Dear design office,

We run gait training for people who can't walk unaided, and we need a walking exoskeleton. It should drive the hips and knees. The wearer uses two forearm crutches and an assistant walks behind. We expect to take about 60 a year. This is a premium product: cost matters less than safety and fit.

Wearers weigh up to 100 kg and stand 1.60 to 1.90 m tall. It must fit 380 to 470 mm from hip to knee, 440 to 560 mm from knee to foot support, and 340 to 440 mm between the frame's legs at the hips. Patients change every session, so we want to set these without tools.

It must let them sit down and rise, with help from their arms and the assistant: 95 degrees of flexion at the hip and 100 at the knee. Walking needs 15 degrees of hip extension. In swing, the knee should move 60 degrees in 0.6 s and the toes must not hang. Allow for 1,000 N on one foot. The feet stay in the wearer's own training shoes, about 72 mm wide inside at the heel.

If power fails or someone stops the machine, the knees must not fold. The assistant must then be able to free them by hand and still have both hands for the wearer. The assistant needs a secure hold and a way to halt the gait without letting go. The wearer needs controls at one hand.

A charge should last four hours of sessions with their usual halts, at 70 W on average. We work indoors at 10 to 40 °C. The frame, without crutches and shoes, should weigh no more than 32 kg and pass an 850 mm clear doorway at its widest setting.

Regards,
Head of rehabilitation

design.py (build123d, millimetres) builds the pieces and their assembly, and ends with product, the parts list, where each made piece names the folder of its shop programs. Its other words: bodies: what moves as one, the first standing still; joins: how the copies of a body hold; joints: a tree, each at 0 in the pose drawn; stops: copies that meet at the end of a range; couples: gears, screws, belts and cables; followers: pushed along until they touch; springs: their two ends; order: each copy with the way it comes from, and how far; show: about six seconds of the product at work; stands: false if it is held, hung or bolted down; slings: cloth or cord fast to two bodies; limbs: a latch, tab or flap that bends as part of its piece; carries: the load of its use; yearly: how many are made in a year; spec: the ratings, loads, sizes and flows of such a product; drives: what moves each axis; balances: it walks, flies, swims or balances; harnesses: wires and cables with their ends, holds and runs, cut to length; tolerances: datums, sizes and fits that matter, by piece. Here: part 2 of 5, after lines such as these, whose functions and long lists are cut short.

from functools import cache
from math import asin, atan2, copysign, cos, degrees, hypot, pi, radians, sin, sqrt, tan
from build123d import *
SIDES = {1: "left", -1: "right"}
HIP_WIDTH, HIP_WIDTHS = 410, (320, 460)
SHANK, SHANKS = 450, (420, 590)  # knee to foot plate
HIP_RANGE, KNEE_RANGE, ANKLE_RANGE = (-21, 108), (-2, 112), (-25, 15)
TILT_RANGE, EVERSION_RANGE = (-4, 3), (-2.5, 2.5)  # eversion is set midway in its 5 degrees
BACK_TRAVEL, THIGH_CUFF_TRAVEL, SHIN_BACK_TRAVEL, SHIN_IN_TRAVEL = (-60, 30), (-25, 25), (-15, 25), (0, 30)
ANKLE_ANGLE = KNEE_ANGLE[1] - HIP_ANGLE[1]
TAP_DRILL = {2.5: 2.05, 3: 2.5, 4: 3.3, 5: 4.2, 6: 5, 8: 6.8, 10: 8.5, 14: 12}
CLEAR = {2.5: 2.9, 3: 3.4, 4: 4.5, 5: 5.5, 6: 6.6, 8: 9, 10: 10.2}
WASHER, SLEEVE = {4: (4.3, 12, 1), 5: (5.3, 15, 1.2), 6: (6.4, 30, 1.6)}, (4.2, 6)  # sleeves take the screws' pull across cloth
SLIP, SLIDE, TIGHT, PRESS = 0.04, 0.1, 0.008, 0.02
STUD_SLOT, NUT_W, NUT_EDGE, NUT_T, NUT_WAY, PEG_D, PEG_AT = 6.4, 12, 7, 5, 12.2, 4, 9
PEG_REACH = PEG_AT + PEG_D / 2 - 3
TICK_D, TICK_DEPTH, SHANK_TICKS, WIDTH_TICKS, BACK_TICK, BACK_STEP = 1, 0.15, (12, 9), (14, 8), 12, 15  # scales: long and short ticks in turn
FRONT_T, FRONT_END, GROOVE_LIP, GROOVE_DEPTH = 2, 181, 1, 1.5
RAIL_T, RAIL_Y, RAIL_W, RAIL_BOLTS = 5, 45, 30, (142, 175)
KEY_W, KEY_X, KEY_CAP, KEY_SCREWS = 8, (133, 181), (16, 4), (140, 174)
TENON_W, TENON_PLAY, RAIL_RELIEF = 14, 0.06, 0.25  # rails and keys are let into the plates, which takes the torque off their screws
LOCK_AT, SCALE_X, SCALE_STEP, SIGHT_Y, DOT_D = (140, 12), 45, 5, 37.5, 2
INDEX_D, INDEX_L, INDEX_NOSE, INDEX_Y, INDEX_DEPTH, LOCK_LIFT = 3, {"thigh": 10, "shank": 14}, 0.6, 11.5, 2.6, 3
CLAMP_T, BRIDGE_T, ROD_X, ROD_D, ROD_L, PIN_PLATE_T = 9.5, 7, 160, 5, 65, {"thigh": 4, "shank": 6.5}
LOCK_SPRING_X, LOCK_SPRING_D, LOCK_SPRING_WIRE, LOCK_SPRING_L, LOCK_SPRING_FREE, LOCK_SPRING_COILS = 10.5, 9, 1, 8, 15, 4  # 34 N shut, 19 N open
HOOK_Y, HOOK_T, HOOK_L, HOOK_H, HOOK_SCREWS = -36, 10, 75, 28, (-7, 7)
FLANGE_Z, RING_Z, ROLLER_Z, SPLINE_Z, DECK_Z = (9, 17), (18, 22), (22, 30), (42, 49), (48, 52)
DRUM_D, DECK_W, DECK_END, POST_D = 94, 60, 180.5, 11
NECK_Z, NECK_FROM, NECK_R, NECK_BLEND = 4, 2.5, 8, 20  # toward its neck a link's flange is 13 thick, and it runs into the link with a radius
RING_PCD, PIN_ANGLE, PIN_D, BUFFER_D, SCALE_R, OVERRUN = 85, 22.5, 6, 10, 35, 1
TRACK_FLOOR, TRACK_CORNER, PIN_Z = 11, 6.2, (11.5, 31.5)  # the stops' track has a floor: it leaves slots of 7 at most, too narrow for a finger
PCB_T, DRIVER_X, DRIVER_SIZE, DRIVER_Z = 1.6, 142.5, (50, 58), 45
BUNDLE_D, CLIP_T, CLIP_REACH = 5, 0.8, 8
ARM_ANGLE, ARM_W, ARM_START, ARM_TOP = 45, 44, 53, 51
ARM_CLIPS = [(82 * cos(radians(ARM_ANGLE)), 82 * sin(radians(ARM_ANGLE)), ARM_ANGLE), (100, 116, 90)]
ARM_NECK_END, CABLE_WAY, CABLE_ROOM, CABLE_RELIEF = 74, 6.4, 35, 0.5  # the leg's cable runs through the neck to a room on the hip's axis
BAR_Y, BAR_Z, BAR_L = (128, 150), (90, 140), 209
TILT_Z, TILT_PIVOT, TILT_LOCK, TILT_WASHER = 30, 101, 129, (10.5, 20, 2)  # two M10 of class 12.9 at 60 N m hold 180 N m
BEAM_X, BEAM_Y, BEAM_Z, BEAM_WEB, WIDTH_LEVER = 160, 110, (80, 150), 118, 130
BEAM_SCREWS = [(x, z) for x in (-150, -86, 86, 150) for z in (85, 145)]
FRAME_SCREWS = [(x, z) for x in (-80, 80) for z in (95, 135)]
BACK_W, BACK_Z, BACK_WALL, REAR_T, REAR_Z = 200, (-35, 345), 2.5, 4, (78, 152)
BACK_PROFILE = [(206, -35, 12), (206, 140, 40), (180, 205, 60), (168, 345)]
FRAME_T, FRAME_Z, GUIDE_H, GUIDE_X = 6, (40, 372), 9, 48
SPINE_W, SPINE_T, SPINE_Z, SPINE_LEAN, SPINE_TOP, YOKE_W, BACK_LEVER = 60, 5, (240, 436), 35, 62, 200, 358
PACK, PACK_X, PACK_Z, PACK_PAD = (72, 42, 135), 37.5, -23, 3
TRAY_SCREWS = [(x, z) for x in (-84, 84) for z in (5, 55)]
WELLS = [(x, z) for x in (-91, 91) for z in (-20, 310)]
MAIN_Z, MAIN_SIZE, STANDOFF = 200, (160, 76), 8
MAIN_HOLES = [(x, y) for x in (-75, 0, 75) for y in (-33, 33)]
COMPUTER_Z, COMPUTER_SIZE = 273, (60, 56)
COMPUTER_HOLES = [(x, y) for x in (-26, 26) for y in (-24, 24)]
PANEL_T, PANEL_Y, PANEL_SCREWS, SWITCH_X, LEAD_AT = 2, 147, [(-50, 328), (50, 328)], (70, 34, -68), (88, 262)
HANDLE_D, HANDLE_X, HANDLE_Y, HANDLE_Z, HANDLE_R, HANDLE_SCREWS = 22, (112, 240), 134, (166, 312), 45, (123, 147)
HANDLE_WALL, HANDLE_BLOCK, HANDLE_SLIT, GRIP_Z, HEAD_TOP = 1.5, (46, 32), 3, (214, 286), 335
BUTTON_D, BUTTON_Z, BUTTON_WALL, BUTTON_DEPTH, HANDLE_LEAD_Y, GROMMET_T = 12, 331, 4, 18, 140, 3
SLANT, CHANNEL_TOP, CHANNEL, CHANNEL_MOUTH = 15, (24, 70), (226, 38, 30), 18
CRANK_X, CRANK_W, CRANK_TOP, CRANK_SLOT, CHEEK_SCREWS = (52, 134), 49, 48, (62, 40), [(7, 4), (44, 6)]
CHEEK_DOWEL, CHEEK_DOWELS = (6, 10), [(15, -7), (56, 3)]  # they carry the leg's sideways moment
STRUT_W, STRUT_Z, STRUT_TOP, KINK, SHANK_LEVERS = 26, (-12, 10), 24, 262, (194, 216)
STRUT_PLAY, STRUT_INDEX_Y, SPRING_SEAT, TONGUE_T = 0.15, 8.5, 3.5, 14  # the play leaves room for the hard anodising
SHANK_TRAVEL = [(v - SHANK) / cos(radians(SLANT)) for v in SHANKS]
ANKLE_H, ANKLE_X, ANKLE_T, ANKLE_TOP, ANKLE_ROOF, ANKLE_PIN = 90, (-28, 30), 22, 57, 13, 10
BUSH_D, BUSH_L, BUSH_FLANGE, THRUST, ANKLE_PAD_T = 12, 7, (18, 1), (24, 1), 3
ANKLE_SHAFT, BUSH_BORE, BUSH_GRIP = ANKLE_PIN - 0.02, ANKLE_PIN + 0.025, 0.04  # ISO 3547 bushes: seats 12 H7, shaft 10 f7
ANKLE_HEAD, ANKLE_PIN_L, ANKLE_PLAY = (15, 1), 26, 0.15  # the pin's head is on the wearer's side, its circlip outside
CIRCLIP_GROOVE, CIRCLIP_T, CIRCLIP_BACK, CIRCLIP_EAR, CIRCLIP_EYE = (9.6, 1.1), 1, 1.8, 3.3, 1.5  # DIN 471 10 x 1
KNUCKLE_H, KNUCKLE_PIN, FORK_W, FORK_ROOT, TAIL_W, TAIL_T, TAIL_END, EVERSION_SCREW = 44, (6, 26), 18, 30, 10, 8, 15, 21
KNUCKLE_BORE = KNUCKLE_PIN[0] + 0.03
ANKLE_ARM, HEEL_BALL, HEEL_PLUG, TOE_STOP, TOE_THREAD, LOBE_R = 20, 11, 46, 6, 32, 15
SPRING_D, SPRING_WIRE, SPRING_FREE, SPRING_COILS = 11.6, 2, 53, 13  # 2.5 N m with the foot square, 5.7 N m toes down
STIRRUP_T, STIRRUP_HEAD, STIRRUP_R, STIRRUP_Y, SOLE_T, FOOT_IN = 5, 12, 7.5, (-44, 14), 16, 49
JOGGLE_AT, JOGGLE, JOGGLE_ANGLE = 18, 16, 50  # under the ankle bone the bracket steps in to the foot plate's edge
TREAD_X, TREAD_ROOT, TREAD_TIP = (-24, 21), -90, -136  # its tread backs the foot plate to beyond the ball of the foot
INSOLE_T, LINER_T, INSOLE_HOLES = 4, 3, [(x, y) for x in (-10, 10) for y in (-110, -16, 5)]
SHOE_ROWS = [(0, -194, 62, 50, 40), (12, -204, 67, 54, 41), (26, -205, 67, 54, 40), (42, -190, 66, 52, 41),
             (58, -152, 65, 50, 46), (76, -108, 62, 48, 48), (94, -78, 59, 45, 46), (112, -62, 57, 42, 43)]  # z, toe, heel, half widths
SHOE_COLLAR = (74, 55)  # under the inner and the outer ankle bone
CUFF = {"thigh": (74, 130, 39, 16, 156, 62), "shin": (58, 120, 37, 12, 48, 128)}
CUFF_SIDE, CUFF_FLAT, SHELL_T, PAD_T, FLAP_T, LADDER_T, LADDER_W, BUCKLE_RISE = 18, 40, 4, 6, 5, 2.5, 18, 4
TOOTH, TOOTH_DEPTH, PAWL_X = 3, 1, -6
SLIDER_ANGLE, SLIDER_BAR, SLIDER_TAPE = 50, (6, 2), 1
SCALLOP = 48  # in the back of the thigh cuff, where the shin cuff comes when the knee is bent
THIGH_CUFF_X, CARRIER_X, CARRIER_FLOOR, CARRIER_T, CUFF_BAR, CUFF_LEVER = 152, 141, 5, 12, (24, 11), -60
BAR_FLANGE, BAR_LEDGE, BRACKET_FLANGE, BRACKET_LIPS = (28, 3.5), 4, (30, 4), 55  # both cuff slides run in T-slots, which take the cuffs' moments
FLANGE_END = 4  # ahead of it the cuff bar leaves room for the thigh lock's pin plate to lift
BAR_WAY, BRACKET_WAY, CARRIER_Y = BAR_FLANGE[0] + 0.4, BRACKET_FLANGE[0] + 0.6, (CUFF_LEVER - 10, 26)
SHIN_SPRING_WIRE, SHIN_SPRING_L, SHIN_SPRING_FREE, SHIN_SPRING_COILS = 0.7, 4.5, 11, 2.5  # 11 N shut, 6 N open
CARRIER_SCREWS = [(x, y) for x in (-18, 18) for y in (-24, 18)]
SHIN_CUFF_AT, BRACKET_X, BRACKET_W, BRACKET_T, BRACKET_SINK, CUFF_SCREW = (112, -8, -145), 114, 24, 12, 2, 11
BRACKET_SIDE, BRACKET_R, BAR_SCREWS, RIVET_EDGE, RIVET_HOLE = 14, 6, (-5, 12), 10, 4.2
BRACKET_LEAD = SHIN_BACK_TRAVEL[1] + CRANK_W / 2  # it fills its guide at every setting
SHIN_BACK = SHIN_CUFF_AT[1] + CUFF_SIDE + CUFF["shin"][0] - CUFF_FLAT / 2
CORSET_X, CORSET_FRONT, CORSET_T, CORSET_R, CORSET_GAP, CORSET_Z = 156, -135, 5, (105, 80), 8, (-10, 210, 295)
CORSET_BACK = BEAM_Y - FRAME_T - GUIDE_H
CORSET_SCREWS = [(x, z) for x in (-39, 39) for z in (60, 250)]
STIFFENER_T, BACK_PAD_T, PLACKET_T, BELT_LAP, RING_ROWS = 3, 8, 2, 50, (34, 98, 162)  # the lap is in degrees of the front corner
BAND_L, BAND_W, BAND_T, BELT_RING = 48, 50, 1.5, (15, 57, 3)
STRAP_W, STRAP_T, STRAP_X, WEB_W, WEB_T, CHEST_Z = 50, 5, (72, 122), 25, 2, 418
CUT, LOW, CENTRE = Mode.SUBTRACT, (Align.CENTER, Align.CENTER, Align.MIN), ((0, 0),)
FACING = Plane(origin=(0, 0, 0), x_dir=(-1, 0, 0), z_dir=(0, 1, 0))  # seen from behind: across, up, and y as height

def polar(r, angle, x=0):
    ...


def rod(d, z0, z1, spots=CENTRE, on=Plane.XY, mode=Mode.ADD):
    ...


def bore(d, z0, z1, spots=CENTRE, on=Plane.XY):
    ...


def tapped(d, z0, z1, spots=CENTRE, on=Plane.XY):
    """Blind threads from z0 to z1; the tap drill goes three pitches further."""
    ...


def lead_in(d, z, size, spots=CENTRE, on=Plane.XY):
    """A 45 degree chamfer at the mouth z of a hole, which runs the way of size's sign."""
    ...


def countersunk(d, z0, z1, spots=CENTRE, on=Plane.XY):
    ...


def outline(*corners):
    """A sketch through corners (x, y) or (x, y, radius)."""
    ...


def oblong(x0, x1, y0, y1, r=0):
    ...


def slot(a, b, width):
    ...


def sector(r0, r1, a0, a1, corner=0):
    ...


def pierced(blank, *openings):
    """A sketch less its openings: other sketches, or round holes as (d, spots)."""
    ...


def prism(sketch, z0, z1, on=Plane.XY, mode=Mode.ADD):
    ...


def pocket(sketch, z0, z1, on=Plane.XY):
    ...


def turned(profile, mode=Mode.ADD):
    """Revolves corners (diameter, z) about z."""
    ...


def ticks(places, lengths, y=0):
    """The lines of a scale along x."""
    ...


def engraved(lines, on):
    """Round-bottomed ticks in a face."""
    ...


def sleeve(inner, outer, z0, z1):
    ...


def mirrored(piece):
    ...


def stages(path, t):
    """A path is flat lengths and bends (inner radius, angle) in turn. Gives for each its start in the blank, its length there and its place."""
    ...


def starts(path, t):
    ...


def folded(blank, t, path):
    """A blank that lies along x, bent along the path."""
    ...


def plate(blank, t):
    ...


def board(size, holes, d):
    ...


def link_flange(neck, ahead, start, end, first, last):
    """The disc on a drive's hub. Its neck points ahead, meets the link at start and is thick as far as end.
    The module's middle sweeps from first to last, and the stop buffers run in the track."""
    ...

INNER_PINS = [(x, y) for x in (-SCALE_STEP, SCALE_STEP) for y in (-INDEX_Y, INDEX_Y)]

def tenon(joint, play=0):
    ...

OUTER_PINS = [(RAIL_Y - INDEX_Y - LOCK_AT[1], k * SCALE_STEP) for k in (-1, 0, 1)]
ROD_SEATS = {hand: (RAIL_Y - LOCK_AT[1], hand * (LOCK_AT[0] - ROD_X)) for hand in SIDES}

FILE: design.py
def make_rail_key():
    with BuildPart() as part:
        prism(tenon("knee", TENON_PLAY), -GROOVE_DEPTH, RAIL_T + SLIDE)
        prism(oblong(*KEY_X, -KEY_CAP[0] / 2, KEY_CAP[0] / 2, 3), RAIL_T + SLIDE, RAIL_T + SLIDE + KEY_CAP[1])
        bore(5, -GROOVE_DEPTH, 10, [(x, 0) for x in KEY_SCREWS])
        bore(ROD_D + SLIDE, -GROOVE_DEPTH, 10, [(ROD_X, 0)])
    return part.part


def make_rail_clamp():
    """Its heel stands on the outer plate and its toe on the rail; the lever shuts only when its pins find their holes.
    Its bridge reaches under the key and holds the rod to the inner rail's pins, in either leg"""
    toe, edge = RAIL_Y - KEY_CAP[0] / 2 - 0.5 - LOCK_AT[1], DECK_W / 2 + 0.7 - LOCK_AT[1]
    (x, y), low = ROD_SEATS[-1], -CLAMP_T - BRIDGE_T
    with BuildPart() as part:
        prism(oblong(-22, toe, -12, 12, 2), -CLAMP_T, 0)
        prism(outline((edge, -12), (x - 3, -y - 4.5, 4), (x + 4.2, -y - 4.5, 4), (x + 4.2, y + 4.5, 4), (x - 3, y + 4.5, 4), (edge, 12)), low, -CLAMP_T)
        pocket(oblong(-16, toe, -12, 12), -1, 0)
        pocket(oblong(RAIL_Y - RAIL_W / 2 - 0.3 - LOCK_AT[1], toe, -12, 12), -RAIL_T, 0)
        bore(6, -CLAMP_T, 0)
        bore(INDEX_D - PRESS, INDEX_DEPTH - RAIL_T - INDEX_L["thigh"] - 0.6, 0, OUTER_PINS)
        bore(ROD_D - PRESS, low, 0, ROD_SEATS.values())
        bore(LOCK_SPRING_D + 0.5, -LOCK_SPRING_L, 0, [(LOCK_SPRING_X, 0)])
    return part.part


def make_lock_rod():
    with BuildPart() as part:
        rod(ROD_D, 0, ROD_L)
        chamfer(part.edges().filter_by(GeomType.CIRCLE), 0.4)
        bore(3, 0, 8)
    return part.part


def make_thigh_pin_plate():
    """Lies outside the inner plate; its pins go through that plate into the inner rail"""
    t = PIN_PLATE_T["thigh"]
    with BuildPart() as part:
        prism(oblong(-8.4, 8.4, -RAIL_W / 2, RAIL_W / 2, 3), 0, t)
        bore(INDEX_D - PRESS, 0, t, INNER_PINS)
        countersunk(3, 0, t)
    return part.part


def make_index_pin(limb):
    length = INDEX_L[limb]
    with BuildPart() as part:
        turned([(0, 0), (INDEX_D, 0), (INDEX_D, length - INDEX_NOSE), (INDEX_D - 2 * INDEX_NOSE, length), (0, length)])
    return part.part


def make_lock_spring():
    return sleeve(LOCK_SPRING_D - 2 * LOCK_SPRING_WIRE, LOCK_SPRING_D, 0, LOCK_SPRING_L)


def make_hip_hook():
    half = HOOK_H / 2
    with BuildPart() as part:
        prism(outline((0, -half), (HOOK_L, -half + 4, 6), (HOOK_L, half + 10, 3), (HOOK_L - 11, half + 10, 3), (HOOK_L - 11, half - 2, 4.5),
                      (HOOK_L - 28, half - 2, 4.5), (HOOK_L - 32, half + 3, 3), (0, half)), -HOOK_T / 2, HOOK_T / 2)
        tapped(5, 0, 11, [(y, 0) for y in HOOK_SCREWS], Plane.YZ)
    return part.part


def nut_plate(spacing, second):
    """Flat bar with a thread for a cam lever, and a second hole that keeps it from turning"""
    return plate(pierced(oblong(-NUT_EDGE, spacing + NUT_EDGE, -NUT_W / 2, NUT_W / 2), (6, CENTRE), (second, [(spacing, 0)])), NUT_T)


def make_nut_plate():
    return nut_plate(PEG_AT, PEG_D)


def make_shank_nut_plate():
    return nut_plate(SHANK_LEVERS[1] - SHANK_LEVERS[0], 6)


def settings(travel):
    return range(travel[0], travel[1] + 1, SCALE_STEP)


def make_cuff_carrier():
    rear, front = CARRIER_Y
    side = [(18, rear, 2), (22, rear + 16, 8), (22, front, 4)]  # it tapers where the shin bracket comes when the knee is bent
    with BuildPart() as part:
        prism(outline(*side, *[(-x, y, r) for x, y, r in side[::-1]]), -CARRIER_T, 0)
        pocket(oblong(-CUFF_BAR[0] / 2, CUFF_BAR[0] / 2, -99, 99), -CARRIER_T, -CARRIER_FLOOR)
        pocket(oblong(-BAR_WAY / 2, BAR_WAY / 2, -99, 99), -CARRIER_FLOOR - BAR_FLANGE[1] - STRUT_PLAY, -CARRIER_FLOOR)
        bore(4, -CARRIER_T, 0, CARRIER_SCREWS)
        bore(CLEAR[6], -CARRIER_T, 0, [(0, CUFF_LEVER)])
        bore(LOCK_SPRING_D + 0.5, -SPRING_SEAT, 0, [(0, CUFF_LEVER)])
        bore(INDEX_D + SLIDE, -CARRIER_T, 0, [(side * STRUT_INDEX_Y, CUFF_LEVER) for side in SIDES])
        bore(PEG_D + 0.1, -CARRIER_T, 0, [(0, CUFF_LEVER + PEG_AT)])
    return part.part


def make_cuff_bar():
    (width, t), depth = BAR_FLANGE, CUFF_BAR[1]
    half, ends = (CUFF_BAR[0] - STRUT_PLAY) / 2, [CUFF_LEVER - v for v in THIGH_CUFF_TRAVEL]
    with BuildPart() as part:
        prism(oblong(-width / 2, width / 2, ends[1] - 9, FLANGE_END, 4), -t, 0)
        prism(oblong(-half, half, ends[1] - 9, CUFF_SIDE + 3, 4), -depth, -t)
        pocket(slot((0, ends[0] + PEG_REACH - 0.2), (0, ends[1] + 0.2), STUD_SLOT), -depth, 0)
        pocket(oblong(-NUT_WAY / 2, NUT_WAY / 2, -199, ends[0] + PEG_AT + NUT_EDGE + 3, 3.2), -depth, -BAR_LEDGE)
        bore(INDEX_D + SLIDE, -INDEX_DEPTH - 0.4, 0, [(side * STRUT_INDEX_Y, CUFF_LEVER - v) for v in settings(THIGH_CUFF_TRAVEL) for side in SIDES])
        bore(5, -depth, 0, [(0, y) for y in BAR_SCREWS])
    return part.part


# ================================================================ Cuffs: x across, y forward, z up; the ladder straps start on +x
def shell_path(limb, inset=0):
    half, _, _, bias, _, _ = CUFF[limb]
    bend = (half - CUFF_FLAT / 2 - SHELL_T - inset, 90)
    return [2 * CUFF_SIDE, bend, CUFF_FLAT, bend, 2 * CUFF_SIDE - bias]


def cuff_front(limb):
    """y of the flap's outer face."""
    return CUFF_SIDE + CUFF[limb][0] - CUFF_FLAT / 2 + FLAP_T


def cuff_screws(limb, x):
    if limb == "thigh":
        return [(CUFF_SIDE - y, THIGH_CUFF_X - CARRIER_X) for y in BAR_SCREWS]
    return [(x[2] + CUFF_FLAT / 2 + side * CUFF_SCREW, -BRACKET_X - SHIN_CUFF_AT[2]) for side in (-1, 1)]


def cuff_blank(limb, x, half):
    """The left thigh's has the knee toward +y."""
    if limb == "shin":
        return oblong(0, x[-1], -half, half, 12)
    low = CUFF[limb][1] / 2 - SCALLOP
    with BuildSketch() as blank:
        add(outline((0, -half, 12), (x[-1], -half, 12), (x[-1], half, 12), (x[3], half), (x[3], low), (x[1] - 6, low, 6), (x[1] - 14, half, 10), (0, half, 12)))
        with BuildLine():
            TangentArc((x[3], low), (x[4], half), tangent=(1, 0))
            Polyline((x[4], half), (x[3], half), (x[3], low))
        make_face(mode=CUT)
    return blank.sketch


def flat_cuff_shell(limb):
    _, height, strap, _, _, _ = CUFF[limb]
    path = shell_path(limb)
    x = starts(path, SHELL_T)
    rivets = [(s, z) for s in (RIVET_EDGE, x[-1] - RIVET_EDGE) for z in (-strap, strap)]
    return pierced(cuff_blank(limb, x, height / 2), (CLEAR[5], cuff_screws(limb, x)), (RIVET_HOLE, rivets)), SHELL_T, path


def flat_cuff_pad(limb):
    """The key reaches the shell's screws through it."""
    path = shell_path(limb, PAD_T)
    x = starts(path, PAD_T)
    return pierced(cuff_blank(limb, x, CUFF[limb][1] / 2 + 3), (5, cuff_screws(limb, x))), PAD_T, path


def flat_cuff_flap(limb):
    half, _, strap, bias, height, _ = CUFF[limb]
    path = [2 * RIVET_EDGE, (half - CUFF_FLAT / 2 + bias, 90), CUFF_FLAT + 14]
    x, h = starts(path, FLAP_T), height / 2
    if limb == "thigh":  # one lobe under each buckle
        side = [(0, h, 10), (x[2] + 22, h, 30), (x[3], strap + 14, 16), (x[3], strap - 14, 16)]
        blank, rows = outline(*[(a, -b, r) for a, b, r in side], (x[2] + 18, 0, 5), *side[::-1]), (-strap, strap)
    else:
        blank, rows = outline((0, -h, 8), (x[3], -h, 22), (x[3], h, 22), (0, h, 8)), (0,)
    return pierced(blank, (RIVET_HOLE, [(RIVET_EDGE, z) for z in rows]), (SLEEVE[1] + 0.2, [(x[2] + CUFF_FLAT / 2, z) for z in rows])), FLAP_T, path


@cache
def make_left_thigh_cuff_shell():
    return folded(*flat_cuff_shell("thigh"))


def make_right_thigh_cuff_shell():
    return mirrored(make_left_thigh_cuff_shell())


def make_shin_cuff_shell():
    return folded(*flat_cuff_shell("shin"))


@cache
def make_left_thigh_cuff_pad():
    return folded(*flat_cuff_pad("thigh"))


def make_right_thigh_cuff_pad():
    return mirrored(make_left_thigh_cuff_pad())


def make_shin_cuff_pad():
    return folded(*flat_cuff_pad("shin"))


def make_thigh_cuff_flap():
    return folded(*flat_cuff_flap("thigh"))


def make_shin_cuff_flap():
    return folded(*flat_cuff_flap("shin"))


def make_ladder_strap(limb):
    half, _, _, bias, _, tail = CUFF[limb]
    r = half - CUFF_FLAT / 2 - bias
    path = [cuff_front(limb) + BUCKLE_RISE - r - CUFF_SIDE + 2 * RIVET_EDGE, (r, 90), tail]
    strap = folded(pierced(oblong(0, starts(path, LADDER_T)[-1], -LADDER_W / 2, LADDER_W / 2, 6), (RIVET_HOLE, [(RIVET_EDGE, 0)])), LADDER_T, path)
    roots = range((CUFF_FLAT // 2 + PAWL_X) % TOOTH, tail - 10, TOOTH)
    teeth = [corner for x in roots for corner in ((x, 0), (x + TOOTH, TOOTH_DEPTH))]
    with BuildPart() as part:
        add(strap)
        pocket(outline(*teeth, (teeth[-1][0], -1), (roots[0], -1)), -6, 6, Plane(stages(path, LADDER_T)[2][2] * Plane.XZ.location))
    return part.part


def make_flap_slider():
    """Curved like the flap that it lies on."""
    r, (bar, t) = flat_cuff_flap("thigh")[2][1][0] + FLAP_T, SLIDER_BAR
    bend = Plane(origin=(0, 0, -r), x_dir=(0, 0, 1), z_dir=(0, 1, 0))
    with BuildPart() as part:
        prism(sector(r, r + t, -13, 13), -10, 10, bend)
        for side in (-1, 1):
            pocket(oblong(side * bar / 2, side * 14, -7.5, 7.5, 0.5), -2 * t, t)
    return part.part


def flat_slider_loop():
    """Tape round the slider's middle bar; its ends meet underneath, where it is sewn to the flap."""
    (bar, t), tape = SLIDER_BAR, SLIDER_TAPE
    path = [bar / 2 - 0.5, (t / 2, 180), bar, (t / 2, 180), bar / 2 - 0.5]
    return oblong(0, starts(path, tape)[-1], -7, 7), tape, path


def make_slider_loop():
    return folded(*flat_slider_loop())


def make_ratchet_buckle():
    with BuildPart() as part:
        prism(oblong(-12, 12, -13, 13, 2), 0, 11)
        prism(outline((-30, -16, 9), (30, -11, 8), (30, 11, 8), (-30, 16, 9)), 8, 12)
        pocket(outline((-24, -10.5, 5), (-8, -9.5, 2), (-8, 9.5, 2), (-24, 10.5, 5)), BUCKLE_RISE, 12)
        pocket(outline((-3, -9, 2), (24, -6.5, 5), (24, 6.5, 5), (-3, 9, 2)), BUCKLE_RISE, 12)
        pocket(oblong(-30, 30, -LADDER_W / 2 - 0.5, LADDER_W / 2 + 0.5), BUCKLE_RISE, BUCKLE_RISE + LADDER_T + 0.3)
        top = BUCKLE_RISE + LADDER_T
        prism(outline((PAWL_X, top + 1), (PAWL_X, top + 0.1), (PAWL_X + TOOTH, top + 0.1 - TOOTH_DEPTH), (PAWL_X + TOOTH, top + 1)), -5.5, 5.5, Plane.XZ)  # pawl
        bore(4, 0, BUCKLE_RISE)
    return part.part


BRACKET_KNEE, BRACKET_CUFF = BRACKET_LEAD + SHIN_BACK, HIP_WIDTH / 2 + CRANK_TOP - BRACKET_SINK + BRACKET_SIDE - SHIN_CUFF_AT[0]
BRACKET_REACH = BRACKET_CUFF + CUFF_SCREW + SHIN_IN_TRAVEL[1] + 9
BRACKET_INDEX = [(BRACKET_LEAD - v, side * STRUT_INDEX_Y) for v in settings(SHIN_BACK_TRAVEL) for side in SIDES]


def make_shin_bracket():
    """x from its front end back along the knee crank, z inward behind the cuff."""
    back, (width, t) = BRACKET_KNEE + BRACKET_T, BRACKET_FLANGE
    with BuildPart() as part:
        prism(outline((0, 0, 4), (back, 0, BRACKET_R + BRACKET_T), (back, BRACKET_REACH, 4), (BRACKET_KNEE, BRACKET_REACH, 2),
                      (BRACKET_KNEE, BRACKET_SIDE, BRACKET_R), (0, BRACKET_SIDE, 1)), -BRACKET_W / 2, BRACKET_W / 2, Plane.XZ)
        prism(oblong(0, BRACKET_KNEE - BRACKET_R - 1, BRACKET_SIDE - t, BRACKET_SIDE, 1), -width / 2, width / 2, Plane.XZ)
        bore(INDEX_D + SLIDE, BRACKET_SIDE - INDEX_DEPTH - 0.4, BRACKET_SIDE, BRACKET_INDEX)
        pocket(slot((BRACKET_LEAD - SHIN_BACK_TRAVEL[1] + 0.2, 0), (BRACKET_LEAD - SHIN_BACK_TRAVEL[0] - 0.2, 0), STUD_SLOT), 0, BRACKET_SIDE)
        ends = BRACKET_CUFF - CUFF_SCREW + SHIN_IN_TRAVEL[0] + 0.2, BRACKET_CUFF + CUFF_SCREW + SHIN_IN_TRAVEL[1] - 0.2
        pocket(slot(*[(0, z) for z in ends], CLEAR[5]), BRACKET_KNEE, back, Plane.YZ)
    return part.part


SHIN_PINS, SHIN_PLATE_L = [(side * STRUT_INDEX_Y, 0) for side in SIDES], 26


def make_shin_pin_plate():
    """The shin lever's nut, under the crank's roof; its pins go through the roof into the bracket"""
    return plate(pierced(oblong(-SHIN_PLATE_L / 2, SHIN_PLATE_L / 2, -NUT_W / 2, NUT_W / 2), (6, CENTRE), (INDEX_D - PRESS, SHIN_PINS)), NUT_T)


def make_shin_lock_spring():
    return sleeve(LOCK_SPRING_D - 2 * SHIN_SPRING_WIRE, LOCK_SPRING_D, 0, SHIN_SPRING_L)


# ================================================================ Shank and foot
ON_CRANK = Pos(CHANNEL_TOP[1], 0, CHANNEL_TOP[0]) * Rot(0, SLANT, 0)  # the shank channel in the crank's frame
STRUT_MID = sum(STRUT_Z) / 2
STRUT_PINS = [(0, -STRUT_INDEX_Y), (0, STRUT_INDEX_Y)]
SHANK_SETTINGS = [(v - SHANK) / cos(radians(SLANT)) for v in settings(SHANKS)]
SHANK_SCALE = ticks([CHANNEL[0] - v for v in SHANK_SETTINGS], SHANK_TICKS), Plane.XY.offset(STRUT_Z[1])  # read at the channel's end
CRANK_SCREWS, CRANK_DOWELS = [[tuple((ON_CRANK * Pos(x, 0, z)).position)[::2] for x, z in spots] for spots in (CHEEK_SCREWS, CHEEK_DOWELS)]
CLEVIS_W = STIRRUP_T + 2 * THRUST[1] + SLIDE
TAIL_WAY = TAIL_T + 2 * (KNUCKLE_H - TAIL_END) * sin(radians(EVERSION_RANGE[1]))
ANKLE_MID = sum(ANKLE_RANGE) / 2  # here the bracket's shoulder is square to the spring


def ball_height(angle):
    return ANKLE_ARM * tan(radians(ANKLE_MID - angle))


SPRING_FOOT = ball_height(ANKLE_ANGLE) + sqrt(HEEL_BALL ** 2 - (SPRING_D - 2 * SPRING_WIRE) ** 2) / 2
SPRING_L = HEEL_PLUG - SPRING_FOOT


@cache
def make_left_knee_crank():
    half, seat, roof = CRANK_W / 2, CRANK_TOP - BRACKET_SINK, CRANK_SLOT[1]
    guide = 2 * BRACKET_X - CRANK_X[1]
    with BuildPart() as part:
        link_flange(oblong(20, CRANK_X[1], -half, half, 4), 0, CRANK_X[0], CRANK_SLOT[0], 180 - KNEE_RANGE[1], 180 - KNEE_RANGE[0])
        prism(oblong(*CRANK_X, -half, half, 4), NECK_Z, CRANK_TOP)
        prism(oblong(guide, CRANK_X[1], -half, half, 4), CRANK_TOP, BRACKET_LIPS)
        pocket(oblong(CRANK_SLOT[0], 199, -CHANNEL[1] / 2, CHANNEL[1] / 2, 5.5), 0, roof)
        pocket(Pos(BRACKET_X, 0) * oblong(-BRACKET_W / 2 - SLIDE, BRACKET_W / 2 + SLIDE, -half, half), seat, BRACKET_LIPS)
        pocket(Pos(BRACKET_X, 0) * oblong(-BRACKET_WAY / 2, BRACKET_WAY / 2, -half, half), seat, seat + BRACKET_FLANGE[1] + STRUT_PLAY)
        pocket(oblong(CRANK_X[0] + 8, guide - 4, -half + 8, half - 8, 6), CRANK_TOP - 4, CRANK_TOP)
        bore(CLEAR[6], roof, seat, [(BRACKET_X, 0)])
        bore(LOCK_SPRING_D + 0.5, roof, roof + SHIN_SPRING_L, [(BRACKET_X, 0)])
        bore(INDEX_D + SLIDE, roof, seat, [(BRACKET_X + x, y) for x, y in SHIN_PINS])
        bore(CLEAR[6], -half, half, CRANK_SCREWS, Plane.XZ)
        bore(CHEEK_DOWEL[0] - PRESS, -half, half, CRANK_DOWELS, Plane.XZ)
    return part.part


def make_right_knee_crank():
    return mirrored(make_left_knee_crank())


def make_shank_channel():
    """Two lips close round the bar, so the levers' studs carry none of its moment."""
    length, width, depth = CHANNEL
    with BuildPart() as part:
        prism(oblong(0, length, -(width - STRUT_PLAY) / 2, (width - STRUT_PLAY) / 2, 2), -depth / 2, depth / 2)
        pocket(oblong(0, length, -STRUT_W / 2, STRUT_W / 2), STRUT_Z[0] - STRUT_PLAY, STRUT_Z[1])
        pocket(oblong(0, length, -CHANNEL_MOUTH / 2, CHANNEL_MOUTH / 2), -depth, 0)
        pocket(slot((78, 0), (SHANK_LEVERS[0] - 24, 0), 20), depth / 2 - 2.5, depth / 2)
        bore(CLEAR[6], 0, depth, [(x, 0) for x in SHANK_LEVERS])
        bore(LOCK_SPRING_D + 0.5, depth / 2 - SPRING_SEAT, depth, [(SHANK_LEVERS[0], 0)])
        bore(INDEX_D + SLIDE, 0, depth, [(SHANK_LEVERS[0], y) for _, y in STRUT_PINS])
        bore(6, -width, width, CHEEK_SCREWS, Plane.XZ)
        bore(CHEEK_DOWEL[0] - PRESS, -width, width, CHEEK_DOWELS, Plane.XZ)
    return part.part


def make_shank_pin_plate():
    """The upper lever presses its pins through the channel into the bar"""
    t = PIN_PLATE_T["shank"]
    with BuildPart() as part:
        prism(oblong(-9, 9, -13, 13, 5), 0, t)
        bore(CLEAR[6], 0, t)
        bore(LOCK_SPRING_D + 0.5, 0, LOCK_SPRING_L - SPRING_SEAT)
        bore(INDEX_D - PRESS, 0, t, STRUT_PINS)
    return part.part


def make_shank_bar():
    """Below the kink it stands upright as a tongue in the ankle block's fork; two screws set eversion at its tail."""
    half, tongue, thick = (STRUT_W - STRUT_PLAY) / 2, (FORK_W - SLIDE) / 2, STRUT_Z[1] - STRUT_MID

    def upright(height, z, r=0):
        p = (Pos(KINK, STRUT_MID) * Rot(0, 0, SLANT) * Pos(ANKLE_TOP - height, z)).position
        return p.X, p.Y, r

    flanks = [[(STRUT_TOP - way * thick * tan(radians(SLANT)), STRUT_MID + way * thick, 1), upright(ANKLE_TOP - way * thick * tan(radians(SLANT / 2)), way * thick, 10),
               upright(KNUCKLE_H - 6, way * TONGUE_T / 2, 6), upright(FORK_ROOT + 1, way * TAIL_T / 2, 6), upright(TAIL_END, way * TAIL_T / 2)] for way in (-1, 1)]
    side = [(0, half, 0), (KINK - 9, half, 3), (KINK - 5, tongue, 6), (KINK + 22, tongue, 2), (KINK + 26, TAIL_W / 2, 6), (KINK + ANKLE_TOP, TAIL_W / 2, 0)]
    lowest = SHANK_LEVERS[1] - SHANK_TRAVEL[0]
    with BuildPart() as part:
        prism(outline(*flanks[0], *flanks[1][::-1]), -half, half, Plane.XZ)
        prism(outline(*[(x, -y, r) for x, y, r in side], *side[::-1]), -CHANNEL[2], CHANNEL[2], mode=Mode.INTERSECT)
        pocket(slot((SHANK_LEVERS[0] - SHANK_TRAVEL[1] + 0.2, 0), (lowest - 0.2, 0), STUD_SLOT), *STRUT_Z)
        pocket(oblong(0, lowest + NUT_EDGE + 3, -NUT_WAY / 2, NUT_WAY / 2, 3.2), STRUT_Z[0], NUT_T - CHANNEL[2] / 2)
        bore(KNUCKLE_PIN[0] - PRESS, -half, half, [upright(KNUCKLE_H, 0)[:2]], Plane.XZ)
        row = [SHANK_LEVERS[0] - v for v in SHANK_SETTINGS]
        bore(INDEX_D + SLIDE, STRUT_Z[1] - INDEX_DEPTH - 0.4, STRUT_Z[1], [(x, y) for x in row for _, y in STRUT_PINS])
        engraved(*SHANK_SCALE)
    return part.part


def ankle_outline():
    front, rear = ANKLE_X
    return outline((-12, -ANKLE_ROOF, 12), (rear, -ANKLE_ROOF, 12), (rear, ANKLE_TOP, 2), (front, ANKLE_TOP, 2), (front, -2, 8))


def make_ankle_block():
    """Double-action joint: the stop screw in front, the spring behind. The same for both legs."""
    side, toe, heel = ANKLE_T / 2, [(ANKLE_ARM, 0)], [(-ANKLE_ARM, 0)]
    with BuildPart() as part:
        prism(ankle_outline(), -side, side)
        pocket(oblong(*ANKLE_X, -ANKLE_ROOF, ANKLE_ROOF), -CLEVIS_W / 2, CLEVIS_W / 2)
        pocket(oblong(-FORK_W / 2, FORK_W / 2, FORK_ROOT, ANKLE_TOP), -side, side)
        pocket(oblong(-FORK_W / 2, FORK_W / 2, -TAIL_WAY / 2, TAIL_WAY / 2, 4.1), ANKLE_ROOF, FORK_ROOT, FACING)  # its walls end eversion
        bore(BUSH_D, -side, side)
        for z in (-side, side):
            lead_in(BUSH_D, z, copysign(0.5, -z))
        bore(6, -side, side, [(0, EVERSION_SCREW)])
        bore(KNUCKLE_BORE, ANKLE_X[0], ANKLE_ARM, [(KNUCKLE_H, 0)], Plane.YZ)
        bore(10, -ANKLE_ROOF, ANKLE_TOP, toe, FACING)
        bore(CLEAR[10], TOE_THREAD, ANKLE_TOP, toe, FACING)
        bore(TAP_DRILL[14], -ANKLE_ROOF, ANKLE_TOP, heel, FACING)
        bore(14, HEEL_PLUG - 4, ANKLE_TOP, heel, FACING)
    return part.part


def make_ankle_bush():
    """Its outside is drawn as sold, its bore as fitted."""
    outer, (flange, t) = BUSH_D + BUSH_GRIP, BUSH_FLANGE
    with BuildPart() as part:
        turned([(BUSH_BORE, -BUSH_L), (outer, -BUSH_L), (outer, 0), (flange, 0), (flange, t), (BUSH_BORE, t)])
    return part.part


def make_inner_ankle_bush():
    """It has no flange, which keeps the pin's head well down in the pad."""
    return sleeve(BUSH_BORE, BUSH_D + BUSH_GRIP, -BUSH_L, 0)


ANKLE_GROOVES = 0, ANKLE_T + BUSH_FLANGE[1] + 2 * ANKLE_PLAY  # the grinding relief under the head, and the circlip's seat


def ankle_pin_profile(d):
    (head, t), end, lead = ANKLE_HEAD, ANKLE_SHAFT - 1, (d - ANKLE_SHAFT + 1) / 2
    return [(0, -t), (head - t, -t), (head, -t / 2), (head, 0), (d, 0), (d, ANKLE_PIN_L - lead), (end, ANKLE_PIN_L), (0, ANKLE_PIN_L)]


def make_ankle_pin():
    d, width = CIRCLIP_GROOVE
    with BuildPart() as part:
        turned(ankle_pin_profile(ANKLE_SHAFT))
        for z in ANKLE_GROOVES:
            turned([(d, z), (ANKLE_PIN, z), (ANKLE_PIN, z + width), (d, z + width)], CUT)
    return part.part

def make_ankle_circlip():
    """As it sits in its groove."""
    r, off_centre = CIRCLIP_GROOVE[0] / 2, 0.4
    eyes = [polar(r + CIRCLIP_EAR / 2, side * 22) for side in SIDES]
    with BuildPart() as part:
        rod(2 * (r + CIRCLIP_BACK - off_centre), 0, CIRCLIP_T, [(-off_centre, 0)])
        prism(sector(r - 1, r + CIRCLIP_EAR, -36, 36), 0, CIRCLIP_T)
        bore(2 * r, 0, CIRCLIP_T)
        pocket(oblong(0, 2 * r, -0.9, 0.9), 0, CIRCLIP_T)
        bore(CIRCLIP_EYE, 0, CIRCLIP_T, eyes)
    return part.part


def flat_ankle_pad():
    """Between the block and the ankle bone"""
    return pierced(ankle_outline(), (BUSH_FLANGE[0] + 0.4, CENTRE), (7, [(0, EVERSION_SCREW)])), ANKLE_PAD_T


def make_ankle_pad():
    return plate(*flat_ankle_pad())


def make_heel_spring():
    return sleeve(SPRING_D - 2 * SPRING_WIRE, SPRING_D, 0, SPRING_L)


TREAD_BEND = FOOT_IN - STIRRUP_T / 2 - JOGGLE - STIRRUP_R  # from the foot's centre line to the bracket's last bend
INSOLE_SCREWS = [(TREAD_BEND - x, -y) for x, y in INSOLE_HOLES]


def tread(gap=0):
    """The corners of the bracket where it lies on the foot plate: x outward, y backward."""
    inner, outer, tip = TREAD_X[0] - gap, TREAD_X[1] + gap, TREAD_TIP - gap
    return [(inner, STIRRUP_Y[1] + gap, 8), (inner, tip, 10), (outer, tip, 10), (outer, TREAD_ROOT - 7 - gap, 9)]


def flat_foot_bracket():
    """From the top of its head down, in to the shoe's side, and on over the foot plate. The lobe meets the stop screw, the shoulder carries
    the spring's ball, and the horn behind that meets the clevis's roof"""
    a, arcs = radians(JOGGLE_ANGLE), 2 * STIRRUP_R + STIRRUP_T
    slope = (JOGGLE - arcs * (1 - cos(a))) / sin(a)
    upright = ANKLE_H - JOGGLE_AT - arcs * sin(a) - slope * cos(a) - STIRRUP_R - STIRRUP_T - INSOLE_T - SOLE_T
    path = [STIRRUP_HEAD + JOGGLE_AT, (STIRRUP_R, JOGGLE_ANGLE), slope, (STIRRUP_R, -JOGGLE_ANGLE), upright, (STIRRUP_R, 90), TREAD_BEND - TREAD_X[0]]
    (down, up), (front, rear), s = ANKLE_RANGE, STIRRUP_Y, starts(path, STIRRUP_T)

    def at(angle, x, y, r=0):
        """What lies at x, y in the ankle block when the foot is at that angle."""
        p = (Rot(0, 0, angle) * Pos(x, y)).position
        return STIRRUP_HEAD - p.Y, -p.X, r

    with BuildSketch() as blank:
        add(outline(at(ANKLE_MID, 0, -HEEL_BALL / 2), at(ANKLE_MID, 28, -HEEL_BALL / 2, 2), at(down, ANKLE_X[1] - 3.5, ANKLE_ROOF), at(down, ANKLE_X[1] + 1, ANKLE_ROOF, 1),
                    at(ANKLE_MID, 34, -12, 4), at(0, rear, 2 - JOGGLE_AT, 1.5), *[(s[6] + TREAD_BEND - x, -y, r) for x, y, r in tread()], (s[6], -TREAD_ROOT), (s[4] + 4, -front, 12),
                    at(0, front, 4 - JOGGLE_AT, 6), at(0, -26, -3), at(0, 0, -3)))
        for centre, r in ((at(0, 0, 0), STIRRUP_HEAD), (at(up, -ANKLE_ARM, TOE_STOP - LOBE_R), LOBE_R)):
            with Locations(centre[:2]):
                Circle(r)
    return blank.sketch, STIRRUP_T, path


@cache
def make_left_foot_bracket():
    blank, t, path = flat_foot_bracket()
    with BuildPart() as part:
        add(folded(blank, t, path))
        bore(ANKLE_SHAFT - PRESS, 0, t, [(STIRRUP_HEAD, 0)])
        bore(4, 0, t, INSOLE_SCREWS, Plane(stages(path, t)[-2][2]))
    return part.part


def make_right_foot_bracket():
    return mirrored(make_left_foot_bracket())


def flat_insole(t):
    return outline((-31, 54, 30), (-33, -40, 200), (-42, -115, 90), (-27, -184, 27), (27, -184, 27), (42, -115, 90), (33, -40, 200), (31, 54, 30)), t


def make_foot_plate():
    with BuildPart() as part:
        prism(flat_insole(INSOLE_T)[0], 0, INSOLE_T)
        countersunk(4, 0, INSOLE_T, INSOLE_HOLES)
    return part.part


def flat_foot_filler():
    """Levels the foot plate round the bracket"""
    corners = tread(0.5)
    return pierced(flat_insole(STIRRUP_T)[0], outline((FOOT_IN, corners[0][1]), *corners[:-1], (corners[-1][0], TREAD_ROOT - 9), (FOOT_IN, TREAD_ROOT - 9))), STIRRUP_T


def make_foot_filler():
    return plate(*flat_foot_filler())


def flat_foot_liner():
    return pierced(flat_insole(LINER_T)[0], oblong(TREAD_BEND, FOOT_IN, TREAD_ROOT - 2, STIRRUP_Y[1] + 2, 2)), LINER_T


def make_foot_liner():
    return plate(*flat_foot_liner())


def last(rows, grow):
    """A shoe's form, lofted upward through its plan outlines."""
    with BuildPart() as part:
        for z, toe, heel, fore, aft in rows:
            toe, heel, fore, aft = toe - grow * 2, heel + grow, fore + grow, aft + grow
            side = [(0.62 * fore, toe + 0.07 * (heel - toe)), (fore, toe + 0.28 * (heel - toe)), (aft, toe + 0.54 * (heel - toe)),
                    (0.98 * aft, toe + 0.78 * (heel - toe)), (0.66 * aft, toe + 0.95 * (heel - toe))]
            with BuildSketch(Plane.XY.offset(z)):
                make_face(Edge.make_spline([(0, toe), *side, (0, heel), *[(-x, y) for x, y in side[::-1]]], periodic=True,
                                           parameters=[0, 2, 5, 9, 13, 16, 18, 20, 23, 27, 31, 34, 36]))
        loft()
    return part.part


@cache
def make_left_shoe():
    """A trainer, 72 wide inside at the heel; its last is symmetric"""
    with BuildPart() as strap:  # with the sole
        add(last(SHOE_ROWS, 2))
        prism(outline((-220, -1), (80, -1), (80, 24), (-40, 21), (-84, 108), (-130, 108), (-84, 20), (-220, 17)), -70, 70, Plane.YZ, Mode.INTERSECT)
    with BuildPart() as room:
        add(last([*SHOE_ROWS[:-1], (SHOE_ROWS[-1][0] + 1, *SHOE_ROWS[-1][1:])], -3.5))
        split(bisect_by=Plane.XY.offset(SOLE_T))
    with BuildPart() as part:
        add(last(SHOE_ROWS, 0))
        add(strap.part)
        add(room.part, mode=CUT)
        inner, outer = SHOE_COLLAR
        pocket(outline((-52, 120), (-32, inner, 24), (34, inner, 24), (52, 96, 10), (90, 96), (90, 120)), -70, 70, Plane.YZ)
        pocket(outline((-50, 120), (-50, outer, 6), (30, outer, 20), (50, 100)), 0, 70, Plane.YZ)
    return part.part


def make_right_shoe():
    with BuildPart() as part:
        mirror(make_left_shoe(), about=Plane.YZ)
    return part.part


# ================================================================ Pelvis and back
ALONG_ARM = Rot(0, 0, ARM_ANGLE)
CLIP_SCREWS = [(Pos(x, y) * Rot(0, 0, a) * Pos(0, -CLIP_REACH)).position for x, y, a in ARM_CLIPS]
BAR_END = HIP_WIDTH / 2 + ARM_TOP
TILT_X = HIP_WIDTH / 2 + TILT_Z
REAR_Y = BAR_Y[1] + REAR_T
BAR_DEPTH, BAR_TOP = BAR_Y[1] - BAR_Y[0] - SLIDE, Plane(origin=(0, BAR_Z[1] - SLIDE / 2, 0), x_dir=(1, 0, 0), z_dir=(0, 1, 0))
WIDTH_SCALE = ticks([BEAM_X - (w - HIP_WIDTH) / 2 for w in settings(HIP_WIDTHS)[::2]], WIDTH_TICKS, -BAR_DEPTH / 2), BAR_TOP  # read at the beam's end


@cache
def make_left_pelvis_arm():
    """x backward, y up, z as in the hip module."""
    edge = ARM_W / 2 / cos(radians(ARM_ANGLE))

    def plan(start, r):
        root = [(ALONG_ARM * Pos(start, v * ARM_W / 2)).position for v in (1, -1)]
        return outline(*[(p.X, p.Y, r) for p in root], (BAR_Z[0] + edge, BAR_Z[0], 9), (BAR_Y[0], BAR_Z[0]), (BAR_Y[0], BAR_Z[1]), (BAR_Z[1] - edge, BAR_Z[1], 10))

    with BuildPart() as part:
        link_flange(plan(20, 0), ARM_ANGLE, ARM_START, ARM_NECK_END, -90 - HIP_RANGE[1], -90 - HIP_RANGE[0])
        flank = [(0, CABLE_ROOM / 2, 0), (8, CABLE_ROOM / 2 - 3, 10), (16, CABLE_WAY / 2, 12), (ARM_NECK_END, CABLE_WAY / 2, 0)]
        pocket(ALONG_ARM * outline(*[(x, -y, r) for x, y, r in flank], *flank[::-1]), NECK_Z, FLANGE_Z[0])
        sweep_ends = -90 - HIP_RANGE[1] - PIN_ANGLE, -90 - HIP_RANGE[0] + PIN_ANGLE
        pocket(sector(SCALE_R, DRUM_D / 2 + 1, *sweep_ends, TRACK_CORNER), FLANGE_Z[0], FLANGE_Z[0] + CABLE_RELIEF)  # the track's floor stays off the cable
        prism(plan(ARM_START, 4), FLANGE_Z[0], ARM_TOP)
        pocket(ALONG_ARM * oblong(ARM_START + 12, 132, -14, 14, 7), FLANGE_Z[1] + 3, ARM_TOP)
        upper = Plane(origin=(0, 0, TILT_Z + 4), x_dir=(*polar(1, ARM_ANGLE), 0), z_dir=(*polar(1, ARM_ANGLE + 90), 0))
        pocket(oblong(ARM_START + 21, 123, -10, 10, 7), 13, ARM_W, upper)
        tapped(10, BAR_Y[0], BAR_Y[0] - 18.5, [(TILT_PIVOT, TILT_Z), (TILT_LOCK, TILT_Z)], Plane.YZ)
        tapped(3, FLANGE_Z[0], FLANGE_Z[0] + 6.5, [(p.X, p.Y) for p in CLIP_SCREWS])
    return part.part


def make_right_pelvis_arm():
    return mirrored(make_left_pelvis_arm())


def make_width_bar():
    """x outward, y up."""
    depth, travel = BAR_DEPTH, [(w - HIP_WIDTH) / 2 for w in HIP_WIDTHS]
    swing = [polar(TILT_LOCK - TILT_PIVOT, 90 + a, TILT_X) for a in TILT_RANGE]
    with BuildPart() as part:
        prism(oblong(BAR_END - BAR_L, BAR_END, BAR_Z[0] + SLIDE / 2, BAR_Z[1] - SLIDE / 2, 6), 0, depth)
        pocket(slot((WIDTH_LEVER - travel[1] + 0.2, sum(BAR_Z) / 2), (WIDTH_LEVER - travel[0] - 0.2, sum(BAR_Z) / 2), STUD_SLOT), 0, depth)
        pocket(oblong(BAR_END - BAR_L + 8, WIDTH_LEVER - travel[1] - 12, BAR_Z[0] + 9, BAR_Z[1] - 9, 7), 0, depth)
        bore(CLEAR[10], 0, depth, [(TILT_X, TILT_PIVOT)])
        pocket(slot(*[(x, TILT_PIVOT + y) for x, y in swing], CLEAR[10]), 0, depth)
        engraved(*WIDTH_SCALE)
    return part.part


def make_pelvis_beam():
    with BuildPart() as part:
        prism(oblong(-BEAM_X, BEAM_X, *BEAM_Z), BEAM_WEB, BAR_Y[1], FACING)
        prism(oblong(-BACK_W / 2 + 8, BACK_W / 2 - 8, *BEAM_Z), BEAM_Y, BEAM_WEB, FACING)
        pocket(oblong(-BEAM_X, BEAM_X, *BAR_Z), *BAR_Y, FACING)
        pocket(oblong(-70, 70, BEAM_Z[0] + 5, BEAM_Z[1] - 5, 9), BEAM_Y, BEAM_WEB + 5, FACING)
        bore(6, BEAM_WEB, BAR_Y[0], [(side * WIDTH_LEVER, sum(BAR_Z) / 2) for side in SIDES], FACING)
        tapped(5, BAR_Y[1], BAR_Y[1] - 10, BEAM_SCREWS, FACING)
        tapped(6, BEAM_Y, BEAM_Y + 12, FRAME_SCREWS, FACING)
        bore(6, BAR_Z[1], BEAM_Z[1], [(side * x, HANDLE_Y) for side in SIDES for x in HANDLE_SCREWS])
    return part.part


def flat_rear_plate():
    side = [(BACK_W / 2, BACK_Z[0], 4), (BACK_W / 2, REAR_Z[0], 8), (BEAM_X, REAR_Z[0], 2), (BEAM_X, REAR_Z[1], 2)]
    blank = outline(*side, *[(-x, z, r) for x, z, r in side[::-1]])
    return pierced(blank, (CLEAR[5], BEAM_SCREWS), (20, [(s * WIDTH_LEVER, sum(BAR_Z) / 2) for s in SIDES])), REAR_T


def make_rear_plate():
    with BuildPart() as part:
        prism(flat_rear_plate()[0], 0, REAR_T)
        bore(4, 0, REAR_T, TRAY_SCREWS + WELLS[::2])
    return part.part


BOARD_POSTS = [(x, MAIN_Z + z) for x, z in MAIN_HOLES] + [(x, COMPUTER_Z + z) for x, z in COMPUTER_HOLES]


def make_back_frame():
    """Seen from behind; its back is z = 0."""
    side = [(GUIDE_X, FRAME_Z[0], 4), (GUIDE_X, BEAM_Z[0], 9), (BACK_W / 2, BEAM_Z[0], 6), (BACK_W / 2, BACK_Z[1], 2), (GUIDE_X, BACK_Z[1], 9), (GUIDE_X, FRAME_Z[1], 4)]
    with BuildPart() as part:
        prism(outline(*side, *[(-x, z, r) for x, z, r in side[::-1]]), -FRAME_T, 0)
        prism(oblong(-GUIDE_X, GUIDE_X, *FRAME_Z, 4), -FRAME_T - GUIDE_H, -FRAME_T)
        pocket(oblong(-SPINE_W / 2 - 0.15, SPINE_W / 2 + 0.15, *FRAME_Z), -FRAME_T - GUIDE_H, -FRAME_T)
        bore(CLEAR[6], -FRAME_T, 0, FRAME_SCREWS + [(0, BACK_LEVER)])
        bore(PEG_D + 0.1, -FRAME_T, 0, [(0, BACK_LEVER - PEG_AT)])
        bore(4, -FRAME_T - GUIDE_H, 0, CORSET_SCREWS + PANEL_SCREWS + WELLS[1::2])
        bore(3, -FRAME_T - GUIDE_H, 0, BOARD_POSTS + [(s * LEAD_AT[0], LEAD_AT[1] + CLIP_REACH) for s in SIDES])
    return part.part


SPINE_PATH = [SPINE_Z[1] - SPINE_Z[0], (8, SPINE_LEAN), SPINE_TOP]
YOKE_RIVETS, STRAP_LAP = [(SPINE_TOP - 16, side * (STRAP_X[0] + y)) for side in SIDES for y in (-13, 13)], 32
BACK_SCALE = ticks([FRAME_Z[1] - SPINE_Z[0] - v for v in range(BACK_TRAVEL[0], BACK_TRAVEL[1] + 1, BACK_STEP)], (BACK_TICK, BACK_TICK),
                   (SPINE_W - BACK_TICK) / 2 - 1)  # read at the top of the frame's guide


def flat_back_slide():
    x = starts(SPINE_PATH, SPINE_T)
    side = [(0, SPINE_W / 2, 4), (x[2] + 20, SPINE_W / 2, 8), (x[3] - STRAP_LAP, YOKE_W / 2, 8), (x[3], YOKE_W / 2, 8)]
    ends = [(BACK_LEVER - SPINE_Z[0] - v + d, 0) for v, d in zip(BACK_TRAVEL, (-0.2, 0.2 - PEG_REACH))]
    blank = outline(*[(a, -b, r) for a, b, r in side], *side[::-1])
    return pierced(blank, slot(*ends, STUD_SLOT), (5.2, [(x[2] + a, b) for a, b in YOKE_RIVETS])), SPINE_T, SPINE_PATH


def make_back_slide():
    with BuildPart() as part:
        add(folded(*flat_back_slide()))
        pocket(Sketch([oblong(x - 0.1, x + 0.1, y0, y1) for (x, y0), (_, y1) in BACK_SCALE]), SPINE_T - 0.3, SPINE_T)
    return part.part


def back_form(inset):
    (y0, z0, r0), (y1, z1, r1), (y2, z2, r2), (y3, z3) = BACK_PROFILE
    with BuildPart() as part:
        prism(outline((BEAM_Y - inset, z0 + inset), (y0 - inset, z0 + inset, r0 + 4 - inset), (y1 - inset, z1 - inset / 3, r1 - inset),
                      (y2 - inset, z2 - inset / 3, r2 + inset), (y3 - inset, z3 + inset), (BEAM_Y - inset, z3 + inset)), inset - BACK_W / 2, BACK_W / 2 - inset, Plane.YZ)
        rims = part.edges().filter_by(lambda e: abs(e.center().X) > BACK_W / 2 - 5 and e.center().Y > BEAM_Y + 1 and e.center().Z < z3 - 1)
        fillet(rims, r0 - inset)
    return part.part


def make_back_housing():
    with BuildPart() as part:
        add(back_form(0))
        with BuildPart(mode=CUT):
            add(back_form(BACK_WALL))
            bore(14, 0, 299, WELLS, FACING)
        pocket(oblong(0, REAR_Y, -99, REAR_Z[1] + 0.5), -BACK_W, BACK_W, Plane.YZ)
        for spots, y in ((WELLS[::2], REAR_Y), (WELLS[1::2], BEAM_Y)):
            bore(CLEAR[4], y, 299, spots, FACING)
            bore(9, y + 4, 299, spots, FACING)
        pocket(slot((BEAM_Y - 4, LEAD_AT[1]), (BEAM_Y + 4, LEAD_AT[1]), 9), -BACK_W, BACK_W, Plane.YZ)  # the legs' cables
        pocket(slot((BEAM_Y - 4, HANDLE_Z[0]), (HANDLE_LEAD_Y, HANDLE_Z[0]), 6), -BACK_W, BACK_W, Plane.YZ)  # the handles' leads
        for z in (*range(250, 300, 8), 118, 126):  # vents
            pocket(slot((-40, z), (40, z), 3), BAR_Y[1] - 10, 299, FACING)
    return part.part


def make_battery_tray():
    """Seen from behind, on the rear plate"""
    w, t, h = PACK
    depth = t + PACK_PAD - 1
    with BuildPart() as part:
        prism(oblong(-PACK_X - w / 2 - 3, PACK_X + w / 2 + 3, PACK_Z - 3, PACK_Z + h + 3, 3), 0, depth + 2.5)
        for x, z in TRAY_SCREWS:
            prism(slot((x * 0.8, z), (x, z), 14), 0, 4)
        bore(CLEAR[4], 0, 4, TRAY_SCREWS)
        for x in (-PACK_X, PACK_X):
            pocket(oblong(x - w / 2 - 0.3, x + w / 2 + 0.3, PACK_Z, PACK_Z + h + 0.5), 0, depth)
            pocket(oblong(x - 22, x + 22, PACK_Z + 20, PACK_Z + h - 20, 8), 0, 99)
            pocket(oblong(x - 10, x + 10, PACK_Z + h, PACK_Z + h + 9), 0, depth - 6)
    return part.part


def make_battery_pack():
    with BuildPart() as part:
        prism(oblong(-PACK[0] / 2, PACK[0] / 2, 0, PACK[2]), 0, PACK[1])
        fillet(part.edges().filter_by(Axis.Y), 8)
    return part.part


def flat_battery_pad():
    return oblong(-26, 26, 10, PACK[2] - 10, 5), PACK_PAD


def make_battery_pad():
    return plate(*flat_battery_pad())


PANEL_FOOT, PANEL_DEPTH = 320, 26


def flat_switch_panel():
    """Up the back frame, then backward as the housing's top"""
    path = [BACK_Z[1] - PANEL_FOOT - 2 * PANEL_T, (PANEL_T, 90), BACK_PROFILE[-1][0] - BACK_WALL - BEAM_Y - 2 * PANEL_T - 0.3]
    x, half = starts(path, PANEL_T), BACK_W / 2 - BACK_WALL - 0.4
    row = x[2] + PANEL_Y - BEAM_Y - 2 * PANEL_T
    blank = outline((0, -half, 2), (x[3], -half, 10), (x[3], half, 10), (0, half, 2))
    return pierced(blank, (CLEAR[4], [(z - PANEL_FOOT, y) for y, z in PANEL_SCREWS]), (16.2, [(row, y) for y in SWITCH_X])), PANEL_T, path


def make_switch_panel():
    return folded(*flat_switch_panel())


def make_panel_part(head, depth, d=16):
    """A switch or socket for a round hole; head: its outline above the panel."""
    with BuildPart() as part:
        turned([(0, -depth), (d - 1.5, -depth), (d - 1.5, -10), (d, -10), (d, 0), *head])
    return part.part


def make_main_board():
    return board(MAIN_SIZE, MAIN_HOLES, 3.2)


def make_computer():
    with BuildPart() as part:
        add(board(COMPUTER_SIZE, COMPUTER_HOLES, 3.2))
        prism(oblong(-10, 10, -8, 12), PCB_T, 8)  # heat sink
        prism(oblong(-8, 8, -26, -21), PCB_T, 7.6)  # supply and serial socket
    return part.part


def make_handle_block():
    length, side = HANDLE_BLOCK
    with BuildPart() as part:
        prism(oblong(0, length, -side / 2, side / 2, 4), -side / 2, side / 2)
        bore(HANDLE_D, 0, length, on=Plane.YZ)
        pocket(oblong(0, length, -side / 2, 0), -HANDLE_SLIT / 2, HANDLE_SLIT / 2)  # lets the two cross screws take up the tube's play
        bore(CLEAR[6], -side, side, [(x - HANDLE_X[0], 0) for x in HANDLE_SCREWS])
    return part.part


def make_handle_tube():
    reach, rise = HANDLE_X[1] - HANDLE_X[0], HANDLE_Z[1] - HANDLE_Z[0]
    with BuildPart() as part:
        with BuildLine(Plane.XZ):
            FilletPolyline((0, 0), (reach, 0), (reach, rise), radius=HANDLE_R)
        with BuildSketch(Plane.YZ):
            Circle(HANDLE_D / 2)
            Circle(HANDLE_D / 2 - HANDLE_WALL, mode=CUT)
        sweep()
        bore(6.1, -HANDLE_D, HANDLE_D, [(x - HANDLE_X[0], 0) for x in HANDLE_SCREWS])
    return part.part


def make_handle_grommet():
    """Closes the tube's inner end and grips the button's lead"""
    plug = HANDLE_D - 2 * HANDLE_WALL + 0.3
    with BuildPart() as part:
        turned([(2.7, -GROMMET_T), (HANDLE_D, -GROMMET_T), (HANDLE_D, 0), (plug, 0), (plug, 6), (plug - 3, 6), (plug - 3, 0), (2.7, 0)])
    return part.part


def make_handle_head():
    height, seat = HEAD_TOP - GRIP_Z[1], BUTTON_Z - GRIP_Z[1]
    with BuildPart() as part:
        prism(outline((-16, 0), (16, 0), (19, 14), (27, height), (-18, height - 4), (-26, 16)), -17, 17, Plane.YZ)
        fillet(part.edges().filter_by(lambda e: e.center().Z > 1), 4)
        bore(HANDLE_D + 0.3, 0, HANDLE_Z[1] - GRIP_Z[1])
        bore(HANDLE_D - 2, 0, seat - BUTTON_WALL)  # the button and its nut
        bore(BUTTON_D + 0.3, 0, seat)
        bore(BUTTON_D + 4, seat, height)
    return part.part


# ================================================================ Textiles
CORSET_SIDE = CORSET_BACK - CORSET_FRONT - sum(CORSET_R)
BELT_REACH = CORSET_X - CORSET_R[0] - BAND_L / 2 - BELT_RING[0]  # from the front corner to the ring's bar


def flat_corset():
    half = [CORSET_X - CORSET_R[0] - CORSET_GAP, (CORSET_R[0] - CORSET_T, 90), CORSET_SIDE, (CORSET_R[1] - CORSET_T, 90)]
    path = [*half, 2 * (CORSET_X - CORSET_R[1]), *half[::-1]]
    x, (low, front, high) = starts(path, CORSET_T), [-z for z in CORSET_Z]
    with BuildSketch() as blank:
        with BuildLine():
            Polyline((x[1], front), (0, front), (0, low), (x[9], low), (x[9], front), (x[8], front))
            TangentArc((x[7], high), (x[8], front), tangent=(1, 0))
            Line((x[7], high), (x[2], high))
            TangentArc((x[2], high), (x[1], front), tangent=(-1, 0))
        make_face()
    return pierced(blank.sketch, (SLEEVE[1] + 0.2, [(x[9] / 2 + a, -z) for a, z in CORSET_SCREWS])), CORSET_T, path


def make_corset():
    return folded(*flat_corset())


def flat_corset_belt():
    """Sewn to the corset's back, it runs round to the front, through its ring, and back over itself."""
    wire = BELT_RING[2]
    path = [16, (CORSET_R[1], -90), CORSET_SIDE, (CORSET_R[0], -90), BELT_REACH, (wire / 2, 180), BELT_REACH, (CORSET_R[0] + BAND_T + wire, BELT_LAP), 10]
    return oblong(0, starts(path, BAND_T)[-1], -BAND_W / 2, BAND_W / 2, 6), BAND_T, path


def make_corset_belt():
    return folded(*flat_corset_belt())
